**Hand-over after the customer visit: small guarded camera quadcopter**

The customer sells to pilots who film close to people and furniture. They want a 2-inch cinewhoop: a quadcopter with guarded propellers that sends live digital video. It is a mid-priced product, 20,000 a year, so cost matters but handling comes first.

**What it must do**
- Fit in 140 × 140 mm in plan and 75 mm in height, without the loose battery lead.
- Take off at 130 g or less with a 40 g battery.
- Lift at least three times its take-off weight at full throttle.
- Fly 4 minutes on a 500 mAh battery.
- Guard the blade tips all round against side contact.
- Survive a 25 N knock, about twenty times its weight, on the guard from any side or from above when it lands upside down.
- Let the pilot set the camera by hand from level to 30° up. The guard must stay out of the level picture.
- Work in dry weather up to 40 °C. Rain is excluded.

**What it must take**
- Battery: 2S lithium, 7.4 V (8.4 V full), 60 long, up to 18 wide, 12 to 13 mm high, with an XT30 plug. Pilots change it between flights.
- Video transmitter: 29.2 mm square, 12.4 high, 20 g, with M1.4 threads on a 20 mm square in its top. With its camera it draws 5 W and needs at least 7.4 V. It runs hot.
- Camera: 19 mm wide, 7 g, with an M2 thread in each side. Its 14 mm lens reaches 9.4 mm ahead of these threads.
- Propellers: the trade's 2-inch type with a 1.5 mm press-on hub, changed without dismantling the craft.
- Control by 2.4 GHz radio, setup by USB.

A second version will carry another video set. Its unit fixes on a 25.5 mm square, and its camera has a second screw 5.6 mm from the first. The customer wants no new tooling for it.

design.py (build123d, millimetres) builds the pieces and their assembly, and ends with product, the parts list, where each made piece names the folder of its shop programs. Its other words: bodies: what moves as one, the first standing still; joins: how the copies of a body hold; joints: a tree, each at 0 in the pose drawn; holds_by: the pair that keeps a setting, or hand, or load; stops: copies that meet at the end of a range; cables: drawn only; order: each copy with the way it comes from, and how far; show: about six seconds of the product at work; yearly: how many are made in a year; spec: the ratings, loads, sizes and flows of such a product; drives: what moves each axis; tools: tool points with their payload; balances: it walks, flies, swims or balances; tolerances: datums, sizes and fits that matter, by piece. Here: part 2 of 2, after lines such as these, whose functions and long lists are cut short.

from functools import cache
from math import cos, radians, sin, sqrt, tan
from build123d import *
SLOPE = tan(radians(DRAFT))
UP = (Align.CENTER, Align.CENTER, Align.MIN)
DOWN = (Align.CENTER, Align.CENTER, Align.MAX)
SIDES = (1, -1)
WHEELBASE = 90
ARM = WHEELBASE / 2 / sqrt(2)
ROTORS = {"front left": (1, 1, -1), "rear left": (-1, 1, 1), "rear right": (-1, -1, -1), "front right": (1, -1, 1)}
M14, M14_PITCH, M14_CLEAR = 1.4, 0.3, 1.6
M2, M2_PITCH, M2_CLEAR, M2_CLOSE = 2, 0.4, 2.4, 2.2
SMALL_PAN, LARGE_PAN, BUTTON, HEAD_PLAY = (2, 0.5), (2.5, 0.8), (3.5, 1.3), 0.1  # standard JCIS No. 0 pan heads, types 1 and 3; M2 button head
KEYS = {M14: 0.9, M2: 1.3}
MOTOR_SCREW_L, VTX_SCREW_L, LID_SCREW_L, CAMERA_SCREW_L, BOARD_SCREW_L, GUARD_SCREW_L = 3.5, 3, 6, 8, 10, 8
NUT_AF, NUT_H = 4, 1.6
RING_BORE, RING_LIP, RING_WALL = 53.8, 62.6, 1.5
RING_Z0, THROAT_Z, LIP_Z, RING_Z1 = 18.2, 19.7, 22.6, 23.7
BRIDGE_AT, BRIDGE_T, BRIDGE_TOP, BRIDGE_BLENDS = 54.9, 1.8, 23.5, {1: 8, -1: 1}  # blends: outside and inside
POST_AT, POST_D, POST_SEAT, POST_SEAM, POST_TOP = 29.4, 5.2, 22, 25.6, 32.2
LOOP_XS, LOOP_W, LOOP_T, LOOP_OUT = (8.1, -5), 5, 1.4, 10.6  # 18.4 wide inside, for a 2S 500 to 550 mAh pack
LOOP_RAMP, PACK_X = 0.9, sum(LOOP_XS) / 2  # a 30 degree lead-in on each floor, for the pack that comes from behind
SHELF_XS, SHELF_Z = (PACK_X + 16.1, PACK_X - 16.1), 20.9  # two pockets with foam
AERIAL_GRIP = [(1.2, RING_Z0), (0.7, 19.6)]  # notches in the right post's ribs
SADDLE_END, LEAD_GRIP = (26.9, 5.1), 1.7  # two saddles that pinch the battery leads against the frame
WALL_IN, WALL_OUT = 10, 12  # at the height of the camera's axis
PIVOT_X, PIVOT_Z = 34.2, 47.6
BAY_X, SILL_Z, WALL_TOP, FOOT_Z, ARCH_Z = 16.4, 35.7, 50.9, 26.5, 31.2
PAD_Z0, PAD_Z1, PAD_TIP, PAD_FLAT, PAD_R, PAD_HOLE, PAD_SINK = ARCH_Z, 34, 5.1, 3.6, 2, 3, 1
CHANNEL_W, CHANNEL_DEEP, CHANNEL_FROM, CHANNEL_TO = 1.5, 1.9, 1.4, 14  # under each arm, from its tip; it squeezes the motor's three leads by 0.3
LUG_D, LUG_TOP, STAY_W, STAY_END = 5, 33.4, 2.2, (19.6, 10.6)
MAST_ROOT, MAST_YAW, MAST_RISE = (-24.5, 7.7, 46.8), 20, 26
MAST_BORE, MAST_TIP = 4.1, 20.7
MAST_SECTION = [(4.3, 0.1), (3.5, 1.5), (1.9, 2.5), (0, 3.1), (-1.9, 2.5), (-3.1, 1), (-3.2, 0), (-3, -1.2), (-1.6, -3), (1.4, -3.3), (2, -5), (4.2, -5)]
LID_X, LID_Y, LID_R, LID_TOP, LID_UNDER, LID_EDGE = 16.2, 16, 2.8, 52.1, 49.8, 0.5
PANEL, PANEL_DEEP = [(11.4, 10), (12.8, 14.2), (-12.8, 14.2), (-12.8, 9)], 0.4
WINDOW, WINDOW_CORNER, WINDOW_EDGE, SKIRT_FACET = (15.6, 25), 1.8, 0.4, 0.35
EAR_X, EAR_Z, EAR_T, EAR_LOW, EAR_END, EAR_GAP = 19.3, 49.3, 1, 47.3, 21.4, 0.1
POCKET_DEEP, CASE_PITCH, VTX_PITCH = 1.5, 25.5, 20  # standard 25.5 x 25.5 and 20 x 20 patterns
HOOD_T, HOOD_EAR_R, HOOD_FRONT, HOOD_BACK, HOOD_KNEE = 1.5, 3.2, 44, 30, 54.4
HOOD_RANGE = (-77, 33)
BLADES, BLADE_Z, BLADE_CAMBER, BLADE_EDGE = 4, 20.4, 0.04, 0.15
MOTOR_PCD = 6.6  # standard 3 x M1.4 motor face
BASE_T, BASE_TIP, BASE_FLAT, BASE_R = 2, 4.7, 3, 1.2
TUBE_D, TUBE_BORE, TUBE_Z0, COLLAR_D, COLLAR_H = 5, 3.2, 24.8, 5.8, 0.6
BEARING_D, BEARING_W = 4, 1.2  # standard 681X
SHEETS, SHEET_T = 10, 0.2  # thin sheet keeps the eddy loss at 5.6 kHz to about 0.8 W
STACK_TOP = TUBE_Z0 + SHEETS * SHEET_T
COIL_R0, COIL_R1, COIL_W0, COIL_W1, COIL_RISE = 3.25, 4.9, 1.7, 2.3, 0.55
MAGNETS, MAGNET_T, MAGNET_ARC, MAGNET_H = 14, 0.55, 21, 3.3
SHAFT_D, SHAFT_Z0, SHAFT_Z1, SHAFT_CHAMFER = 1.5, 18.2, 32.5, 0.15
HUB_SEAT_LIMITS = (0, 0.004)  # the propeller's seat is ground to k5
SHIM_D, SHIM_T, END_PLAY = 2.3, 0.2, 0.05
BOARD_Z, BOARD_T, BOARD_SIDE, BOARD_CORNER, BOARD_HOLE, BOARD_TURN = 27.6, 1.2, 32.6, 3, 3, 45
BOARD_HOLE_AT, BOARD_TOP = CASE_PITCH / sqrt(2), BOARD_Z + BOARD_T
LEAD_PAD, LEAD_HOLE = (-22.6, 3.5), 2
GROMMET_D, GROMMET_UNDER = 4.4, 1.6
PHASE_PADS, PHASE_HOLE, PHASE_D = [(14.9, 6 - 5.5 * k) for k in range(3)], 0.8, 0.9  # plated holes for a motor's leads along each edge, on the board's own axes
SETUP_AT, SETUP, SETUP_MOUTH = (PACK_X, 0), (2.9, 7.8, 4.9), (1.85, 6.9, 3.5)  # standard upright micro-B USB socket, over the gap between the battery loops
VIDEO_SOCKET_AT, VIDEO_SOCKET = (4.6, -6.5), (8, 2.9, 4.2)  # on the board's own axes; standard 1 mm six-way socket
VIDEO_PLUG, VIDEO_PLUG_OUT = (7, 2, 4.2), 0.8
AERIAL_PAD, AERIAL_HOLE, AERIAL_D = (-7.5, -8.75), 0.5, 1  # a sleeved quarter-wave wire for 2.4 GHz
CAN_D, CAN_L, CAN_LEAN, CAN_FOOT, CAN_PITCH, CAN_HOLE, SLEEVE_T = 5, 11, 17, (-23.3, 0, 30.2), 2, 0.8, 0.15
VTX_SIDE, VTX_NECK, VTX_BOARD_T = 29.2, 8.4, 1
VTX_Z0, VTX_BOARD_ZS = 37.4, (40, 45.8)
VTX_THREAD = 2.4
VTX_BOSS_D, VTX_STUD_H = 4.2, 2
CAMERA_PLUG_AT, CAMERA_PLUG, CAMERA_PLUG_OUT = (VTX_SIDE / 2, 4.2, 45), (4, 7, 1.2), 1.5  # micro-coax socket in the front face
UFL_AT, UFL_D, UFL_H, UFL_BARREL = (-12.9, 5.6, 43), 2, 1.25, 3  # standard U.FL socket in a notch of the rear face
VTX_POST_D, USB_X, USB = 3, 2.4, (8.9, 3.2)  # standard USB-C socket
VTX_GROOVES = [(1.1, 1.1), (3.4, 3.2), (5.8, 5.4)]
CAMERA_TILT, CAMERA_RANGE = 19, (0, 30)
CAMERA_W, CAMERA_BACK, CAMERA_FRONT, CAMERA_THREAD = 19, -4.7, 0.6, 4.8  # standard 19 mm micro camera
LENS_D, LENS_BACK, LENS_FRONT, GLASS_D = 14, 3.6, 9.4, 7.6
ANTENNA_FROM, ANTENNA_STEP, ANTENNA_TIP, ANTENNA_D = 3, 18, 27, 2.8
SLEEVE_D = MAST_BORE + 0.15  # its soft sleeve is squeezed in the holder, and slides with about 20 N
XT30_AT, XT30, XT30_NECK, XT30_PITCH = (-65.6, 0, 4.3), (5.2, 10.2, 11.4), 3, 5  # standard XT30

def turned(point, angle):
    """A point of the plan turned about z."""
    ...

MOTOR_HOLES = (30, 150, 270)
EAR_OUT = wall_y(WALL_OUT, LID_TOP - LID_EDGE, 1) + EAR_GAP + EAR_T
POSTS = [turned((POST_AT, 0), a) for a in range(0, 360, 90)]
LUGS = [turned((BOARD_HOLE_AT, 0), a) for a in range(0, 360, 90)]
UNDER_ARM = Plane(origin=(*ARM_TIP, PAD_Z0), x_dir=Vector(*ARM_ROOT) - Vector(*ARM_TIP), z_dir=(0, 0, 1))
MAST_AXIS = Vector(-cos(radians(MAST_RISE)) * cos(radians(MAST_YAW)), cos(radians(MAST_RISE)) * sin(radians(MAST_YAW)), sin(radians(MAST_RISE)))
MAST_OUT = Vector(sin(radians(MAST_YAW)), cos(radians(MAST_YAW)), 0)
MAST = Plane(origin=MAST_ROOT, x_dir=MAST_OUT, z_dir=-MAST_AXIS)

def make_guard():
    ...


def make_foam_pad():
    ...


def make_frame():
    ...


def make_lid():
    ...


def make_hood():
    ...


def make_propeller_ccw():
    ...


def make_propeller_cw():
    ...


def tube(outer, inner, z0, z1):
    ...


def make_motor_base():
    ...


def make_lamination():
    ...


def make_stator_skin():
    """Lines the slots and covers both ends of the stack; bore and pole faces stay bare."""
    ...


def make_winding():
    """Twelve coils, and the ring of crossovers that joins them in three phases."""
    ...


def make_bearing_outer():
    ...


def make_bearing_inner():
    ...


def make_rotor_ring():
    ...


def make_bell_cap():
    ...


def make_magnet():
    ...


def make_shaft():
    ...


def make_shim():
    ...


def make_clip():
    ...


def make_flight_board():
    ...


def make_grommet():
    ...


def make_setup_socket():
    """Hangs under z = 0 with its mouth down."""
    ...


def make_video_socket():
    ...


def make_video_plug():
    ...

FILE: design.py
def make_capacitor():
    with BuildPart() as can:
        with Locations(CAN):
            Cylinder(CAN_D / 2 - SLEEVE_T, CAN_L, align=UP)
        with Locations(*[(CAN_FOOT[0], s * CAN_PITCH / 2, BOARD_Z - 0.8) for s in SIDES]):
            Cylinder(0.3, CAN_FOOT[2] - BOARD_Z + 1.2, align=UP)
    return can.part


def make_capacitor_sleeve():
    with BuildPart() as sleeve:
        Cylinder(CAN_D / 2, CAN_L + SLEEVE_T, align=UP)
        fillet(sleeve.edges().group_by(Axis.Z)[-1], 2 * SLEEVE_T)
        Cylinder(CAN_D / 2 - SLEEVE_T, CAN_L, align=UP, mode=Mode.SUBTRACT)
        Cylinder(CAN_D / 2 - 0.5, CAN_L + 1, align=UP, mode=Mode.SUBTRACT)
    return sleeve.part


def make_battery_plug():
    thick, wide, high = XT30
    with BuildPart() as plug:
        with BuildSketch():
            Rectangle(thick, wide)
            chamfer(vertices().group_by(Axis.Y)[-1], 1.3)
        extrude(amount=high)
        # finger grooves in the neck, the shroud's hollow and the two pins
        with Locations((0, 0, high - XT30_NECK)):
            with GridLocations(thick, 1, 2, 1):
                Box(0.4, wide, 0.4, align=UP, mode=Mode.SUBTRACT)
            with GridLocations(1, wide, 1, 2):
                Box(thick, 0.8, XT30_NECK - 0.5, align=UP, mode=Mode.SUBTRACT)
        with BuildSketch():
            Rectangle(thick - 1.2, wide - 1.2)
            chamfer(vertices().group_by(Axis.Y)[-1], 1)
        extrude(amount=6, mode=Mode.SUBTRACT)
        with Locations((0, 0, 1)), GridLocations(1, XT30_PITCH, 1, 2):
            Cylinder(1, 5, align=UP)
    return plug.part


# ---------------------------------------------------------------- video transmitter, camera, antenna
def vtx_plate(z0, z1, bosses=True):
    """One of the transmitter's heat spreaders, cut away at the corner posts."""
    a, b = VTX_SIDE / 2, VTX_SIDE / 2 - 1.2
    corner = [(a, VTX_NECK), (b, VTX_NECK), (VTX_NECK, b), (VTX_NECK, a)]
    with BuildPart() as plate:
        with BuildSketch(Plane.XY.offset(z0)):
            Polygon(*[turned(p, angle) for angle in range(0, 360, 90) for p in corner], align=None)
            if bosses:
                with GridLocations(VTX_PITCH, VTX_PITCH, 2, 2):
                    Circle(VTX_BOSS_D / 2)
        extrude(amount=z1 - z0)
    return plate.part


def make_vtx_top():
    with BuildPart() as top:
        add(vtx_plate(VTX_BOARD_ZS[1] + VTX_BOARD_T, LID_UNDER, bosses=False))
        with BuildSketch(Plane.XY.offset(LID_UNDER)):
            for x, y in VTX_GROOVES:
                with Locations((x, y)):
                    Rectangle(8 - x, 0.8, align=Align.MIN)
                    Rectangle(0.8, 7 - y, align=Align.MIN)
            mirror(about=Plane.XZ)
            mirror(about=Plane.YZ)
        extrude(amount=0.3, both=True, mode=Mode.SUBTRACT)
        with Locations((0, 0, LID_UNDER)), GridLocations(VTX_PITCH, VTX_PITCH, 2, 2):
            Hole(M14 / 2, VTX_THREAD)
    return top.part


def make_vtx_core():
    z0, z1 = VTX_BOARD_ZS[0] + VTX_BOARD_T, VTX_BOARD_ZS[1]
    with BuildPart() as core:
        add(vtx_plate(z0, z1))
        with BuildSketch(Plane.XY.offset((z0 + z1) / 2)):
            Rectangle(VTX_SIDE + 1, VTX_SIDE + 1)
            Rectangle(VTX_SIDE - 1, VTX_SIDE - 1, mode=Mode.SUBTRACT)
        extrude(amount=0.15, both=True, mode=Mode.SUBTRACT)
        with Locations(Vector(CAMERA_PLUG_AT) + (CAMERA_PLUG_OUT, 0, 0)):
            Box(CAMERA_PLUG[0], CAMERA_PLUG[1] - 0.04, CAMERA_PLUG[2], align=(Align.MAX, Align.CENTER, Align.CENTER), mode=Mode.SUBTRACT)
        with Locations(UFL_AT):
            Box(UFL_D + 2, UFL_D + 2, z1 - UFL_AT[2], align=UP, mode=Mode.SUBTRACT)
            Cylinder(UFL_D / 2, UFL_H, align=UP)
    return core.part


def make_camera_plug():
    with BuildPart() as plug:
        with Locations((CAMERA_PLUG_OUT, 0, 0)):
            Box(*CAMERA_PLUG, align=(Align.MAX, Align.CENTER, Align.CENTER))
            Box(CAMERA_PLUG_OUT, CAMERA_PLUG[1] + 1, CAMERA_PLUG[2], align=(Align.MAX, Align.CENTER, Align.CENTER))
    return plug.part


def make_antenna_plug():
    with BuildPart() as plug:
        with Locations((0, 0, UFL_H / 2)):
            Cylinder(UFL_D / 2 + 0.3, UFL_H, align=UP)
            Box(UFL_BARREL, UFL_H, UFL_H, align=(Align.MAX, Align.CENTER, Align.MIN))
        Cylinder(UFL_D / 2 - 0.02, UFL_H, align=UP, mode=Mode.SUBTRACT)
    return plug.part


def make_vtx_bottom():
    with BuildPart() as bottom:
        add(vtx_plate(VTX_Z0, VTX_BOARD_ZS[0]))
        with Locations((USB_X, -VTX_SIDE / 2, VTX_BOARD_ZS[0])):
            Box(USB[0] + 0.6, 15, USB[1], align=DOWN, mode=Mode.SUBTRACT)
    return bottom.part


def make_vtx_board():
    with BuildPart() as board:
        with BuildSketch():
            RectangleRounded(VTX_SIDE, VTX_SIDE, 1.8)
        extrude(amount=VTX_BOARD_T)
    return board.part


def make_vtx_post():
    with BuildPart() as post:
        Cylinder(VTX_POST_D / 2, VTX_BOARD_ZS[1] - VTX_BOARD_ZS[0] - VTX_BOARD_T, align=UP)
    return post.part


def make_vtx_stud():
    """The head of a corner post, under the lower board."""
    with BuildPart() as stud:
        Cylinder(VTX_POST_D / 2, VTX_STUD_H, align=DOWN)
        fillet(stud.edges().group_by(Axis.Z)[0], 0.5)
        add(tube(VTX_POST_D + 1, VTX_POST_D - 0.4, 0.6 - VTX_STUD_H, 0.75 - VTX_STUD_H), mode=Mode.SUBTRACT)
    return stud.part


def make_vtx_usb():
    with BuildPart() as usb:
        mouth = Plane.XZ.offset(VTX_SIDE / 2)
        with BuildSketch(mouth), Locations((USB_X, VTX_BOARD_ZS[0] - USB[1] / 2)):
            RectangleRounded(*USB, 1.3)
        extrude(amount=-7)
        with BuildSketch(mouth), Locations((USB_X, VTX_BOARD_ZS[0] - USB[1] / 2)):
            RectangleRounded(USB[0] - 0.6, USB[1] - 0.6, 1)
            Rectangle(6.6, 0.7, mode=Mode.SUBTRACT)
        extrude(amount=-6, mode=Mode.SUBTRACT)
    return usb.part


def make_camera():
    with BuildPart() as body:
        with BuildSketch(Plane.YZ.offset(CAMERA_BACK)):
            Rectangle(CAMERA_W, CAMERA_W - 1)
            chamfer(vertices(), 1.2)
        extrude(amount=CAMERA_FRONT - CAMERA_BACK)
        with BuildSketch(Plane.YZ.offset(CAMERA_FRONT)):
            Rectangle(CAMERA_W, CAMERA_W - 1)
            chamfer(vertices(), 1.2)
        with BuildSketch(Plane.YZ.offset(LENS_BACK - 0.8)):
            Rectangle(LENS_D + 1, LENS_D + 0.6)
            chamfer(vertices(), 4)
        loft(ruled=True)
        with BuildSketch(Plane.YZ.offset(CAMERA_FRONT)):
            Circle(LENS_D / 2 + 0.5)
            Rectangle(4.4, CAMERA_W - 1.4)
        extrude(amount=LENS_BACK - CAMERA_FRONT)
        # side pads with standard M2 threads
        with BuildSketch(Plane.XZ):
            Circle(2.3)
        extrude(amount=CAMERA_W / 2, both=True)
        for s in SIDES:
            with Locations(Plane(origin=(0, s * CAMERA_W / 2, 0), z_dir=(0, s, 0))):
                Hole(M2 / 2, CAMERA_THREAD)
    return body.part


def make_lens():
    with BuildPart() as lens:
        with BuildSketch():
            Polygon((LENS_BACK, 0), (LENS_BACK, LENS_D / 2 - 1), (LENS_BACK + 0.8, LENS_D / 2 - 1), (LENS_BACK + 0.8, LENS_D / 2), (LENS_FRONT - 0.4, LENS_D / 2), (LENS_FRONT, LENS_D / 2 - 0.4),
                    (LENS_FRONT, GLASS_D / 2 + 0.2), (LENS_FRONT - 0.5, GLASS_D / 2), (LENS_FRONT - 1.4, GLASS_D / 2), (LENS_FRONT - 1.4, 0), align=None)
        revolve(axis=Axis.X)
    return lens.part


def make_lens_glass():
    with BuildPart() as glass:
        with BuildSketch():
            with BuildLine():
                Polyline((LENS_FRONT - 0.1, 0), (LENS_FRONT - 1.4, 0), (LENS_FRONT - 1.4, GLASS_D / 2), (LENS_FRONT - 0.9, GLASS_D / 2))
                TangentArc((LENS_FRONT - 0.1, 0), (LENS_FRONT - 0.9, GLASS_D / 2), tangent=(0, 1))
            make_face()
        revolve(axis=Axis.X)
    return glass.part


def make_antenna():
    with BuildPart() as antenna:
        with BuildSketch(Plane.XZ):
            Polygon((0, ANTENNA_FROM), (MAST_BORE / 2 - 0.5, ANTENNA_FROM), (SLEEVE_D / 2, ANTENNA_FROM + 0.8), (SLEEVE_D / 2, ANTENNA_STEP - 0.6), (ANTENNA_D / 2, ANTENNA_STEP + 0.4),
                    (ANTENNA_D / 2, ANTENNA_TIP), (ANTENNA_D / 2 - 0.4, ANTENNA_TIP), (ANTENNA_D / 2 - 0.4, ANTENNA_TIP - 1.5), (0, ANTENNA_TIP - 1.5), align=None)
        revolve(axis=Axis.Z)
    return antenna.part


# ---------------------------------------------------------------- screws and nuts
def socket_screw(size, head, length):
    d, high = head
    with BuildPart() as screw:
        Cylinder(d / 2, high, align=UP)
        fillet(screw.edges().group_by(Axis.Z)[-1], 0.9 if head == BUTTON else 0.3)
        Cylinder(size / 2, length, align=DOWN)
        with BuildSketch(Plane.XY.offset(high)):
            RegularPolygon(KEYS[size] / 2, 6, major_radius=False)
        extrude(amount=-0.7 * high, mode=Mode.SUBTRACT)
    return screw.part


def make_nut():
    with BuildPart() as nut:
        with BuildSketch():
            RegularPolygon(NUT_AF / 2, 6, major_radius=False)
            Circle(M2 / 2, mode=Mode.SUBTRACT)
        extrude(amount=NUT_H)
    return nut.part


# ---------------------------------------------------------------- places
MOTORS = [Location((x * ARM, y * ARM, 0), (0, 0, 90 - 90 * y)) for x, y, _ in ROTORS.values()]
CAMERA = Location((PIVOT_X, 0, PIVOT_Z), (0, -CAMERA_TILT, 0))
ANTENNA = Plane(origin=(MAST_ROOT[0], -MAST_ROOT[1], MAST_ROOT[2]), z_dir=(MAST_AXIS.X, -MAST_AXIS.Y, MAST_AXIS.Z)).location
CAN = Location(CAN_FOOT, (0, -CAN_LEAN, 0))
VIDEO = Rot(0, 0, BOARD_TURN) * Pos(VIDEO_SOCKET_AT[0], VIDEO_SOCKET_AT[1] + 0.4, BOARD_TOP)
BEARING_ZS = (TUBE_Z0, PAD_Z0 - BEARING_W)
square = lambda pitch: [(x * pitch / 2, y * pitch / 2) for x, y, _ in ROTORS.values()]
sideways = lambda x, y, z: Location((x, y, z), (-90 if y > 0 else 90, 0, 0))

if __name__ == "__main__":
    base, lamination, skin, winding, outer_ring, inner_ring = make_motor_base(), make_lamination(), make_stator_skin(), make_winding(), make_bearing_outer(), make_bearing_inner()
    rotor_ring, bell_cap, magnet, shaft, shim, clip = make_rotor_ring(), make_bell_cap(), make_magnet(), make_shaft(), make_shim(), make_clip()
    propeller_cw, propeller_ccw, grommet, nut = make_propeller_cw(), make_propeller_ccw(), make_grommet(), make_nut()
    vtx_board, vtx_post, vtx_stud, foam_pad = make_vtx_board(), make_vtx_post(), make_vtx_stud(), make_foam_pad()
    motor_screw, vtx_screw, lid_screw = socket_screw(M14, LARGE_PAN, MOTOR_SCREW_L), socket_screw(M14, SMALL_PAN, VTX_SCREW_L), socket_screw(M14, SMALL_PAN, LID_SCREW_L)
    camera_screw, board_screw, guard_screw = [socket_screw(M2, BUTTON, length) for length in (CAMERA_SCREW_L, BOARD_SCREW_L, GUARD_SCREW_L)]
    assembly = Compound(children=[
        Location() * make_frame(),  # Frame-1
        Location() * make_guard(),  # Guard-1
        Location() * make_lid(),  # Lid-1
        Location() * make_hood(),  # Hood-1
        *[m * base for m in MOTORS],  # Motor base
        *[m * Pos(0, 0, TUBE_Z0 + k * SHEET_T) * lamination for m in MOTORS for k in range(SHEETS)],  # Stator lamination
        *[m * skin for m in MOTORS],  # Stator skin
        *[m * winding for m in MOTORS],  # Stator winding
        *[m * Pos(0, 0, z) * outer_ring for m in MOTORS for z in BEARING_ZS],  # Bearing outer ring
        *[m * Pos(0, 0, z) * inner_ring for m in MOTORS for z in BEARING_ZS],  # Bearing inner ring
        *[m * rotor_ring for m in MOTORS],  # Rotor ring
        *[m * bell_cap for m in MOTORS],  # Bell cap
        *[m * Rot(0, 0, k * 360 / MAGNETS) * magnet for m in MOTORS for k in range(MAGNETS)],  # Magnet
        *[m * shaft for m in MOTORS],  # Motor shaft
        *[m * Pos(0, 0, PAD_Z0) * shim for m in MOTORS],  # Shim
        *[m * clip for m in MOTORS],  # Shaft clip
        *[m * Rot(0, 0, a) * Pos(MOTOR_PCD / 2, 0, PAD_Z1 - PAD_SINK) * motor_screw for m in MOTORS for a in MOTOR_HOLES],  # Motor screw
        *[m * propeller_cw for m in MOTORS[::2]],  # Propeller CW
        *[m * propeller_ccw for m in MOTORS[1::2]],  # Propeller CCW
        Location((0, 0, BOARD_Z), (0, 0, BOARD_TURN)) * make_flight_board(),  # Flight board-1
        *[Pos(x, y) * grommet for x, y in LUGS],  # Grommet
        *[Pos(x, y, LUG_TOP) * board_screw for x, y in LUGS],  # Board screw
        *[Pos(x, y, BOARD_Z - GROMMET_UNDER - NUT_H) * nut for x, y in LUGS],  # Board nut
        Pos(*SETUP_AT, BOARD_Z) * make_setup_socket(),  # Setup socket-1
        VIDEO * make_video_socket(),  # Video socket-1
        VIDEO * make_video_plug(),  # Video plug-1
        Location() * make_capacitor(),  # Capacitor-1
        CAN * make_capacitor_sleeve(),  # Capacitor sleeve-1
        Location(XT30_AT) * make_battery_plug(),  # Battery plug-1
        *[Location((x, y, POST_SEAT), (180, 0, 0)) * guard_screw for x, y in POSTS],  # Guard screw
        *[Pos(x, 0, SHELF_Z) * foam_pad for x in SHELF_XS],  # Foam pad
        Location() * make_vtx_top(),  # Transmitter top plate-1
        Location() * make_vtx_core(),  # Transmitter core-1
        Location() * make_vtx_bottom(),  # Transmitter bottom plate-1
        *[Pos(0, 0, z) * vtx_board for z in VTX_BOARD_ZS],  # Transmitter board
        *[Pos(x, y, VTX_BOARD_ZS[0] + VTX_BOARD_T) * vtx_post for x, y in square(CASE_PITCH)],  # Transmitter post
        *[Pos(x, y, VTX_BOARD_ZS[0]) * vtx_stud for x, y in square(CASE_PITCH)],  # Transmitter stud
        Location() * make_vtx_usb(),  # Transmitter USB socket-1
        Location(CAMERA_PLUG_AT) * make_camera_plug(),  # Camera plug-1
        Location(UFL_AT) * make_antenna_plug(),  # Antenna plug-1
        *[Pos(x, y, LID_TOP - PANEL_DEEP - SMALL_PAN[1]) * vtx_screw for x, y in square(VTX_PITCH)],  # Transmitter screw
        *[sideways(x * EAR_X, y * (EAR_OUT - SLOPE * (LID_TOP - LID_EDGE - EAR_Z)), EAR_Z) * lid_screw for x, y, _ in ROTORS.values()],  # Lid screw
        CAMERA * make_camera(),  # Camera-1
        CAMERA * make_lens(),  # Camera lens-1
        CAMERA * make_lens_glass(),  # Lens glass-1
        *[sideways(PIVOT_X, s * (WALL_OUT + HOOD_T), PIVOT_Z) * camera_screw for s in SIDES],  # Camera screw
        ANTENNA * make_antenna(),  # Antenna-1
    ])


# ---------------------------------------------------------------- the product
def copies(name, count, first=0):
    return [f"{name}-{first + k + 1}" for k in range(count)]


def spot(place, *point):
    return [round(v, 2) for v in (place * Pos(*point)).position]


def made(folder, material, finish, **more):
    return {"folder": folder, "material": material, "finish": finish, **more}


def bought(name, material, finish, grams, **more):
    return {"bought": name, "material": material, "finish": finish, "grams": grams, **more}


def thread(male, d, pitch, start, end):
    return {"male": male, "d": d, "pitch": pitch, "from": list(start), "to": list(end)}


def bought_screw(name, d, pitch, length, grams):
    """Machine screws carry a locking patch; a negative pitch forms its own thread in the nylon."""
    return bought(f"{name} M{d}x{length}, {'with locking patch' if pitch > 0 else 'thread-forming'}", "stainless steel 304", "stainless steel", grams, threads=[thread(True, d, pitch, (0, 0, 0), (0, 0, -length))])


def motor_copies(n):
    """The copies of motor n, by kind."""
    counts = {"Motor base": 1, "Stator lamination": SHEETS, "Stator skin": 1, "Stator winding": 1, "Bearing outer ring": 2, "Bearing inner ring": 2, "Rotor ring": 1, "Bell cap": 1,
              "Magnet": MAGNETS, "Motor shaft": 1, "Shim": 1, "Shaft clip": 1, "Motor screw": 3}
    return {**{name: copies(name, count, n * count) for name, count in counts.items()}, "Propeller": [f"Propeller {'CCW' if n % 2 else 'CW'}-{n // 2 + 1}"]}


def motor_joins(c):
    (base,), (skin,), (ring,), (cap,), (shaft,) = c["Motor base"], c["Stator skin"], c["Rotor ring"], c["Bell cap"], c["Motor shaft"]
    return [*([part, base, "glue"] for part in c["Stator lamination"] + c["Bearing outer ring"]), [skin, c["Stator lamination"][0], "glue"], [c["Stator winding"][0], skin, "tie"],
            [cap, ring, "press"], *([magnet, seat, "glue"] for magnet in c["Magnet"] for seat in (ring, cap)),
            *([inner, shaft, "press"] for inner in c["Bearing inner ring"]),  # a push fit, so that the bell can be drawn out
            [shaft, cap, "press"], [c["Propeller"][0], shaft, "press"], [c["Shaft clip"][0], shaft, "snap"]]


def motor_steps(name, c, place):
    above, below = {"from": [0, 0, 1], "travel": 16}, {"from": [0, 0, -1], "travel": 16}
    bearings = list(zip(c["Bearing outer ring"], c["Bearing inner ring"]))
    # the sheets are stacked on a fluted mandrel, coated and wound before they go onto the base
    stator = [*({"put": [sheet], **above} for sheet in c["Stator lamination"]), {"put": c["Stator skin"], "in_place": "poured"}, {"put": c["Stator winding"], "in_place": "wound"}]
    # the finished bell is spun and balanced with a dab of putty in the cap, which is left off
    bell = [{"put": c["Bell cap"]}, {"put": c["Motor shaft"], **above}, {"put": c["Rotor ring"], **above}, {"put": c["Magnet"], **above}]
    return [{"group": f"{name} motor", "steps": [
        {"put": c["Motor base"]}, {"group": f"{name} stator", "steps": stator}, {"put": [f"@{name} stator"], **below},
        {"put": list(bearings[0]), **below}, {"put": list(bearings[1]), **above},
        {"group": f"{name} bell", "steps": bell}, {"put": [f"@{name} bell"], **below}, {"put": c["Shim"], **above},
        {"put": c["Shaft clip"], "from": list(-place.x_axis.direction), "travel": 6}]},
        {"put": [f"@{name} motor"], **below}, {"put": c["Motor screw"], **above}]


def cable(d, colour, *points, body="airframe"):
    """A cable through points; at each it runs from the point before toward the point after."""
    at = [Vector(*p[-3:]) for p in points]
    ways = [(at[min(k + 1, len(at) - 1)] - at[max(k - 1, 0)]).normalized() for k in range(len(at))]
    return {"d": d, "finish": f"{colour} rubber", "through": [[p[0] if len(p) == 4 else body, [round(v, 2) for v in a], [round(v, 3) for v in w]] for p, a, w in zip(points, at, ways)]}

def phase_lead(corner, k):
    """One of a motor's three leads: up from the coils, along the arm's channel with the middle one over the other two, round the board's edge and up into its hole."""
    pads = [turned(pad, BOARD_TURN + a) for a in range(0, 360, 90) for pad in PHASE_PADS]
    x, y = sorted((corner[0] * px, corner[1] * py) for px, py in pads if corner[0] * px > 0 < corner[1] * py)[k + 1]
    r, over = 3 * PHASE_D, PHASE_D * cos(radians(30))
    bend, outside = r if k else r + over, r + over + PHASE_D / 2
    arc = lambda at, angles: [UNDER_ARM.from_local_coords((at + bend * sin(a), k * CHANNEL_W / 4, CHANNEL_DEEP - outside + bend * cos(a))) for a in map(radians, angles)]
    held = [*arc(CHANNEL_FROM + r + over, (-90, -60, -30, 0)), *arc(CHANNEL_TO - outside - PHASE_D, (0, 20, 40))]
    free = held[-1] + (held[-1] - held[-2]).normalized() * outside
    out = Vector(free.X - x, free.Y - y).normalized()
    under = [(x + out.X * r * (1 - cos(a)), y + out.Y * r * (1 - cos(a)), BOARD_Z - r * sin(a)) for a in map(radians, (120, 90, 60, 30, 0))]
    way = [(held[0].X, held[0].Y, STACK_TOP + COIL_RISE), *held, free, *under]
    return cable(PHASE_D, "black", *[(corner[0] * a, corner[1] * b, z) for a, b, z in way])


def battery_lead(side, colour):
    x, y = LEAD_PAD
    top, gripped = XT30_AT[2] + XT30[2], FOOT_Z - LEAD_GRIP / 2
    way = [(x, y, BOARD_Z), (x - 2.4, y + 0.1, gripped + 0.7), (x - 5.1, y + 0.3, gripped), (-POST_AT - 3, 3.9, gripped - 0.2), (-42, 3.4, 25.8), (-53, 2.6, 26.4), (-60.8, 2.3, 24.6), (XT30_AT[0] + 1.3, 2.3, top + 4.8), (XT30_AT[0], 2.3, top)]
    return cable(2, colour, *[(a, side * b, z) for a, b, z in way])


def video_lead(k, colour):
    """One of six wires, 58 to 78 mm long: from the board's socket in a flat loop under the transmitter, and round its front edge to their pads."""
    row, r, loop, ahead, back = k - 2.5, 2.4, 5.8, 6.4, 6
    mouth, pad_z, front = VIDEO_SOCKET[2] + VIDEO_PLUG_OUT, VTX_BOARD_ZS[0] + VTX_BOARD_T + 0.35, VTX_SIDE / 2 + 1
    rise = [spot(VIDEO, row, r - r * cos(a), mouth + r * sin(a)) for a in map(radians, range(0, 91, 30))]
    x, y, z = spot(VIDEO, -loop, ahead, mouth + r)
    arc = lambda x, angles: [(x + (loop + row) * cos(a), y + (loop + row) * sin(a), z) for a in map(radians, angles)]
    side, up = y - loop - row, (pad_z - z) / 2
    turn = [(front + up * sin(a), side, z + up - up * cos(a)) for a in map(radians, range(0, 181, 30))]
    return cable(0.7, colour, *rise, *arc(x, (45, 67, 90)), *arc(x - back, range(90, 271, 30)), (x, side, z), (front - 2, side, z), *turn, (VTX_SIDE / 2, side, pad_z))


def camera_lead():
    """From the transmitter's front once round a service loop behind the camera, 45 mm long, so that the lid can be lifted to unplug it."""
    x, y, z = CAMERA_PLUG_AT
    r, middle = 4.1, x + 6.7
    loop = [(middle + r * sin(radians(a)), y - r + r * cos(radians(a)), z - min(a, 400) / 220) for a in range(0, 451, 45)]
    end = spot(CAMERA, CAMERA_BACK, y - 2 * r, -1)
    return cable(1.2, "black", (x + CAMERA_PLUG_OUT, y, z), *loop, ("camera", middle + 1.3 * r, y - 1.7 * r, z - 1.2), ("camera", *end))


def antenna_lead():
    """From the transmitter's rear edge round a service loop in the tail bay into the antenna."""
    x, y, z = UFL_AT
    loop = [(-18.6, 5.9, 42.8), (-19.8, 5.4, 39.8), (-19.2, 1.6, 38), (-17.8, -2, 38.4), (-17.4, -4.8, 41.2), (-19.6, -6.3, 44.2)]
    return cable(1.1, "black", (x - UFL_BARREL, y, z + UFL_H), *loop, spot(ANTENNA, 0, 0, -1), spot(ANTENNA, 0, 0, ANTENNA_FROM))


def aerial_wire():
    """The control aerial, 31 mm long: down from the board and out between the right rings, away from the motor leads."""
    x, y = turned(AERIAL_PAD, BOARD_TURN)
    z = AERIAL_GRIP[1][1] - AERIAL_D / 2 - 0.05
    return cable(AERIAL_D, "grey", (x, y, BOARD_Z), (x, y - 0.2, 25), (x, y - 0.9, 22), (x / 2, y - 2.6, z + 0.8), (0, y - 5.5, z), (0, y - 9, z), (0, -POST_AT, z), (0, y - 25, z))


MOTOR_SETS = {name: motor_copies(n) for n, name in enumerate(ROTORS)}
TURNING = ("Rotor ring", "Bell cap", "Magnet", "Motor shaft", "Bearing inner ring", "Shim", "Shaft clip", "Propeller")
TRANSMITTER = ["Transmitter top plate-1", "Transmitter core-1", "Transmitter bottom plate-1", "Transmitter USB socket-1",
               *copies("Transmitter board", 2), *copies("Transmitter post", 4), *copies("Transmitter stud", 4)]
CAMERA_PARTS = ["Camera-1", "Camera lens-1", "Lens glass-1"]
VTX_NAME, CAMERA_NAME, BEARING_NAME = "digital video transmitter 5.8 GHz, 7.4 to 26 V, 4 W", "19 mm digital FPV camera 720p 120 fps, 3.3 V 1 W", "ball bearing 681X 1.5x4x1.2"
CAN_NAME, PROPELLER_NAME = "electrolytic capacitor 100 uF 16 V, 5 x 11", "propeller 2 x 1.9 inch, four blades, 1.5 mm press-on hub, balanced"
BLACK = "#1e1f21 plastic"
KT = 0.00095  # N m per ampere at 10000 rpm per volt
RATED_A, PEAK_A, LOADED_RPM = 4.5, 7.7, 48000
VIDEO_VOLTS, VIDEO_WATTS = 10, 5  # transmitter and camera together
THRUST, KNOCK = 1.1, 25  # N: a rotor at full throttle; a knock of twenty times the take-off weight
FROM_ABOVE, FROM_BELOW = {"from": [0, 0, 1], "travel": 30}, {"from": [0, 0, -1], "travel": 30}

product = {
    "name": "90 mm 2-inch pusher cinewhoop with digital video",
    "yearly": 20000,
    "pieces": {
        "Frame": made("frame", "PA6-GF30", BLACK),
        "Guard": made("guard", "PA6-GF30", BLACK),
        "Lid": made("lid", "PA6-GF30", BLACK),
        "Hood": made("hood", "PA6-GF30", BLACK),
        "Motor base": made("motor_base", "aluminium 7075-T6", "#18181a anodised",
                           threads=[thread(False, M14, M14_PITCH, turned((MOTOR_PCD / 2, 0, PAD_Z0), a), turned((MOTOR_PCD / 2, 0, PAD_Z0 - BASE_T), a)) for a in MOTOR_HOLES]),
        "Stator lamination": made("stator_lamination", "electrical steel M270-35A", "steel"),
        "Rotor ring": made("rotor_ring", "free-cutting steel 11SMnPb30", "blackened steel"),
        "Bell cap": made("bell_cap", "aluminium 7075-T6", "#18181a anodised"),
        "Motor shaft": made("motor_shaft", "stainless steel 420", "stainless steel"),
        "Flight board": made("flight_board", "FR4", "black"),
        "Propeller CW": bought(f"{PROPELLER_NAME}, clockwise", "PC", "#9a9c9f plastic", 0.55),
        "Propeller CCW": bought(f"{PROPELLER_NAME}, anticlockwise", "PC", "#9a9c9f plastic", 0.55),
        "Stator skin": bought("insulating epoxy resin, class F, dipped and cured on the stack", "resin", "#2f5a3c plastic", 0.02),
        "Stator winding": bought("enamelled copper wire 0.2 mm, 11 turns a tooth in delta, wound as a three-phase brushless motor stator, 7.4 V 7.7 A", "copper", "copper", 0.4),
        "Magnet": bought(f"arc magnet N52H 2.3x{MAGNET_H}x{MAGNET_T}", "neodymium", "nickel", 0.03),
        "Bearing outer ring": bought(BEARING_NAME, "bearing steel 100Cr6", "steel", 0.06),
        "Bearing inner ring": bought(BEARING_NAME, "bearing steel 100Cr6", "steel", 0.04),
        "Shim": bought(f"shim washer {SHAFT_D}x{SHIM_D}x{SHIM_T}", "brass", "brass", 0.004),
        "Shaft clip": bought("E-clip for a 1.2 groove, to DIN 6799", "spring steel", "blackened steel", 0.01, flexible=True),
        "Motor screw": bought_screw("socket pan head screw JCIS 0-3", M14, M14_PITCH, MOTOR_SCREW_L, 0.06),
        "Transmitter screw": bought_screw("socket pan head screw JCIS 0-1", M14, M14_PITCH, VTX_SCREW_L, 0.04),
        "Lid screw": bought_screw("socket pan head screw JCIS 0-1", M14, -0.45, LID_SCREW_L, 0.07),
        "Camera screw": bought_screw("button head screw", M2, M2_PITCH, CAMERA_SCREW_L, 0.25),
        "Board screw": bought_screw("button head screw", M2, M2_PITCH, BOARD_SCREW_L, 0.29),
        "Guard screw": bought_screw("button head screw", M2, -0.6, GUARD_SCREW_L, 0.23),
        "Board nut": bought("nylon nut M2", "PA6", "black plastic", 0.02, threads=[thread(False, M2, M2_PITCH, (0, 0, 0), (0, 0, NUT_H))]),
        "Grommet": bought("silicone damping grommet M2 for a 3 mm hole", "silicone", "black rubber", 0.06),
        "Foam pad": bought("self-adhesive foam tape 8x10, cut 10 long with one end bevelled", "foam", "black rubber", 0.09),
        "Setup socket": bought("micro-B USB socket, upright, with through-hole legs", "stainless steel 304", "stainless steel", 0.25),
        "Video socket": bought("socket 1 mm 6-way, upright", "PA6", "#e6e0cc plastic", 0.12),
        "Video plug": bought("plug 1 mm 6-way", "PA6", "#e6e0cc plastic", 0.06),
        "Camera plug": bought("micro-coax plug, keyed, on a 45 mm lead", "PA6", "black plastic", 0.05),
        "Antenna plug": bought("U.FL coaxial plug", "brass", "brass", 0.04),
        "Capacitor": bought(CAN_NAME, "aluminium", "aluminium", 0.42),
        "Capacitor sleeve": bought(CAN_NAME, "PET", "#17181a plastic", 0.03),
        "Battery plug": bought("XT30 battery plug, male, 15 A lasting, 30 A in bursts", "PA6", "#e0b840 plastic", 1.0),
        "Transmitter top plate": bought(VTX_NAME, "aluminium", "aluminium", 4, threads=[thread(False, M14, M14_PITCH, (x, y, LID_UNDER), (x, y, LID_UNDER - VTX_THREAD)) for x, y in square(VTX_PITCH)]),
        "Transmitter core": bought(VTX_NAME, "aluminium", "aluminium", 5),
        "Transmitter bottom plate": bought(VTX_NAME, "aluminium", "aluminium", 3),
        "Transmitter board": bought(VTX_NAME, "FR4", "#7c7f45 plastic", 2.8),
        "Transmitter post": bought(VTX_NAME, "stainless steel 304", "stainless steel", 0.2),
        "Transmitter stud": bought(VTX_NAME, "stainless steel 304", "stainless steel", 0.1),
        "Transmitter USB socket": bought(VTX_NAME, "stainless steel 304", "stainless steel", 0.5),
        "Camera": bought(CAMERA_NAME, "ABS", "#18181a plastic", 4, threads=[thread(False, M2, M2_PITCH, (0, s * CAMERA_W / 2, 0), (0, s * (CAMERA_W / 2 - CAMERA_THREAD), 0)) for s in SIDES]),
        "Camera lens": bought(CAMERA_NAME, "aluminium", "#232325 paint", 2.6),
        "Lens glass": bought(CAMERA_NAME, "glass", "#07070f plastic", 0.3),
        "Antenna": bought("sleeve dipole antenna 5.8 GHz with coaxial lead", "TPU", "#2a2b2d plastic", 1.4),
    },
    "bodies": {
        "airframe": ["Frame-1"],
        **{f"{name} rotor": [copy for kind in TURNING for copy in c[kind]] for name, c in MOTOR_SETS.items()},
        "camera": [*CAMERA_PARTS, *copies("Camera screw", 2)],
        "hood": ["Hood-1"],
    },
    "joins": [
        *(join for c in MOTOR_SETS.values() for join in motor_joins(c)),
        *([s, "Flight board-1", "solder"] for s in ("Setup socket-1", "Video socket-1", "Capacitor-1")),
        # plugs stay in by their friction locks
        ["Video plug-1", "Video socket-1", "press"], ["Camera plug-1", "Transmitter core-1", "press"], ["Antenna plug-1", "Transmitter core-1", "press"],
        *([pad, "Guard-1", "glue"] for pad in copies("Foam pad", 2)),
        ["Antenna-1", "Frame-1", "press"],
    ],
    "joints": [
        *({"name": f"{name} rotor", "type": "hinge", "on": "airframe", "moves": f"{name} rotor", "at": [x * ARM, y * ARM, STACK_TOP], "axis": [0, 0, sense]} for name, (x, y, sense) in ROTORS.items()),
        {"name": "camera tilt", "type": "hinge", "on": "airframe", "moves": "camera", "at": [PIVOT_X, 0, PIVOT_Z], "axis": [0, -1, 0],
         "range": [angle - CAMERA_TILT for angle in CAMERA_RANGE], "holds_by": ["Camera-1", "Frame-1"]},
        {"name": "hood tilt", "type": "hinge", "on": "airframe", "moves": "hood", "at": [PIVOT_X, 0, PIVOT_Z], "axis": [0, -1, 0], "range": list(HOOD_RANGE), "holds_by": ["Hood-1", "Frame-1"]},
    ],
    "stops": [*({"joint": "camera tilt", "at": angle - CAMERA_TILT, "between": ["Camera-1", "Frame-1"]} for angle in CAMERA_RANGE),
              *({"joint": "hood tilt", "at": angle, "between": ["Hood-1", "Frame-1"]} for angle in HOOD_RANGE)],
    "drives": [{"joint": f"{name} rotor", "by": [c["Stator winding"][0], c["Rotor ring"][0]], "rated": round(KT * RATED_A, 4), "peak": round(KT * PEAK_A, 4), "speed": LOADED_RPM * 6, "brake": False}
               for name, c in MOTOR_SETS.items()],
    "tools": [{"on": "Guard-1", "at": [PACK_X, 0, LOOP_T + 6.5], "payload_kg": 0.04}],  # the pack in its loops, up to 120 g at take-off
    "balances": True,
    "tolerances": {"Motor shaft": {"features": [{"at": [SHAFT_D / 2, 0, BLADE_Z], "size": list(HUB_SEAT_LIMITS)}]}},
    # Battery rail: 2S pack, 7.4 V (8.4 V full), 5 A cruising and at most 30 A for seconds, through the XT30 and two 20 AWG leads to the board's tail; the capacitor stands across it.
    #   Each motor: its own 12 A bridge with gate drivers and an 8-bit controller on the board, and three 26 AWG silicone leads soldered into plated holes.
    #   It is braked and sensed through the same leads, against a star point of three resistors.
    #   A divider and a shunt in the return report volts and amperes to the processor, which calls for landing at 3.6 V a cell and eases all four motors to hold the pack to 30 A. As on all such craft, nothing fuses or cuts the pack in flight.
    # 10 V rail: step-up converter on the board, 0.6 A from a pack that sags to 5 V, for the gate drivers and the transmitter.
    #   The six-way harness also carries serial data and the control signal, which reaches the processor through an inverter. The camera is fed through its coaxial cable.
    # 5 V rail: step-down converter on the board, 1 A, or USB, each through a diode. 3.3 V rail: regulator from 5 V, 0.5 A, for processor, gyro, receiver and motor controllers.
    # Stop: the radio's arm switch or loss of signal shuts all four bridges; pulling the XT30 isolates.
    "cables": [
        battery_lead(-1, "red"), battery_lead(1, "black"),
        *(phase_lead(corner, k) for corner in ROTORS.values() for k in (-1, 0, 1)),
        *(video_lead(k, colour) for k, colour in enumerate(("red", "black", "grey", "brown", "black", "grey"))),
        aerial_wire(), camera_lead(), antenna_lead(),
    ],
    "order": [
        {"put": ["Frame-1"]},
        # the board is soldered complete on the bench, the motors' leads too; board and motors all go in from below
        {"group": "flight board", "steps": [{"put": ["Flight board-1"]}, {"put": ["Setup socket-1", "Battery plug-1"], **FROM_BELOW},
                                            {"put": ["Capacitor-1", "Capacitor sleeve-1"], **FROM_ABOVE}, {"put": ["Video socket-1", *copies("Grommet", 4)], **FROM_ABOVE}]},
        {"put": ["@flight board"], "from": list(-CAN.z_axis.direction), "travel": 20},
        {"put": copies("Board screw", 4), **FROM_ABOVE},
        {"put": copies("Board nut", 4), **FROM_BELOW},
        *(step for (name, c), place in zip(MOTOR_SETS.items(), MOTORS) for step in motor_steps(name, c, place)),
        # each motor's leads are pressed into the channel of its arm before the guard goes on
        {"put": ["Guard-1"], **FROM_BELOW},
        {"put": copies("Guard screw", 4), **FROM_BELOW},
        {"put": copies("Foam pad", 2), **FROM_BELOW},
        {"put": ["Antenna-1"], "from": list(ANTENNA.z_axis.direction), "travel": 22},
        {"put": CAMERA_PARTS, "from": [1, 0, 0], "travel": 25},
        {"put": ["Hood-1"], **FROM_ABOVE},
        *({"put": [f"Camera screw-{k + 1}"], "from": [0, s, 0], "travel": 12} for k, s in enumerate(SIDES)),
        # the three plugs are mated while the lid is held over the open bay
        {"group": "lid", "steps": [{"put": TRANSMITTER}, {"put": ["Lid-1"], **FROM_ABOVE}, {"put": copies("Transmitter screw", 4), **FROM_ABOVE},
                                   {"put": ["Camera plug-1"], "from": [1, 0, 0], "travel": 5}, {"put": ["Antenna plug-1"], "path": [[0, 0, UFL_H / 2 + 0.1], [-5, 0, 0]]}]},
        {"put": ["Video plug-1"], **FROM_ABOVE},
        {"put": ["@lid"], "from": [0, 0, 1], "travel": 20},
        {"put": copies("Lid screw", 2), "from": [0, 1, 0], "travel": 10},
        {"put": copies("Lid screw", 2, 2), "from": [0, -1, 0], "travel": 10},
        {"put": [c["Propeller"][0] for c in MOTOR_SETS.values()], **FROM_BELOW},
    ],
    "show": [
        {"move": {"camera tilt": -CAMERA_TILT}, "seconds": 0.7},
        {"move": {"hood tilt": 12, "camera tilt": CAMERA_RANGE[1] - CAMERA_TILT}, "seconds": 1},
        {"move": {"hood tilt": 0, "camera tilt": 0, **{f"{name} rotor": 180 for name in ROTORS}}, "seconds": 1},
        {"move": {f"{name} rotor": 2880 for name in ROTORS}, "seconds": 3.5, "steady": True},
    ],
    "spec": {"grams": 78, "volts": 7.4, "mates": [["Flight board-1", f"holes {CASE_PITCH}"], ["Lid-1", f"holes {VTX_PITCH}"]], "loads": [
        *({"on": c["Motor base"][0], "newtons": THRUST, "way": [0, 0, 1]} for c in MOTOR_SETS.values()),
        {"on": "Frame-1", "newtons": KNOCK, "way": [0, 0, -1], "at": [ARM + PAD_FLAT - 1, ARM, PAD_Z1]},
        {"on": "Frame-1", "newtons": KNOCK, "way": list(-MAST_OUT), "at": spot(MAST.location, MAST_SECTION[0][0], 0, 2 - MAST_TIP)},
        {"on": "Guard-1", "newtons": KNOCK, "way": [-1, 0, 0], "at": [BRIDGE_AT + BRIDGE_T / 2, 0, LIP_Z]},
        {"on": "Guard-1", "newtons": KNOCK, "way": [-1, 0, 0], "at": [ARM + RING_LIP / 2, ARM, LIP_Z]},
        {"on": "Guard-1", "newtons": KNOCK, "way": list(turned((-1, 0, 0), 45)), "at": list(turned((WHEELBASE / 2 + RING_LIP / 2, 0, LIP_Z), 45))},
        {"on": "Lid-1", "newtons": KNOCK, "way": [0, 0, -1], "at": [WINDOW[0] / 2 + 2, 0, LID_TOP - PANEL_DEEP]}]},
}
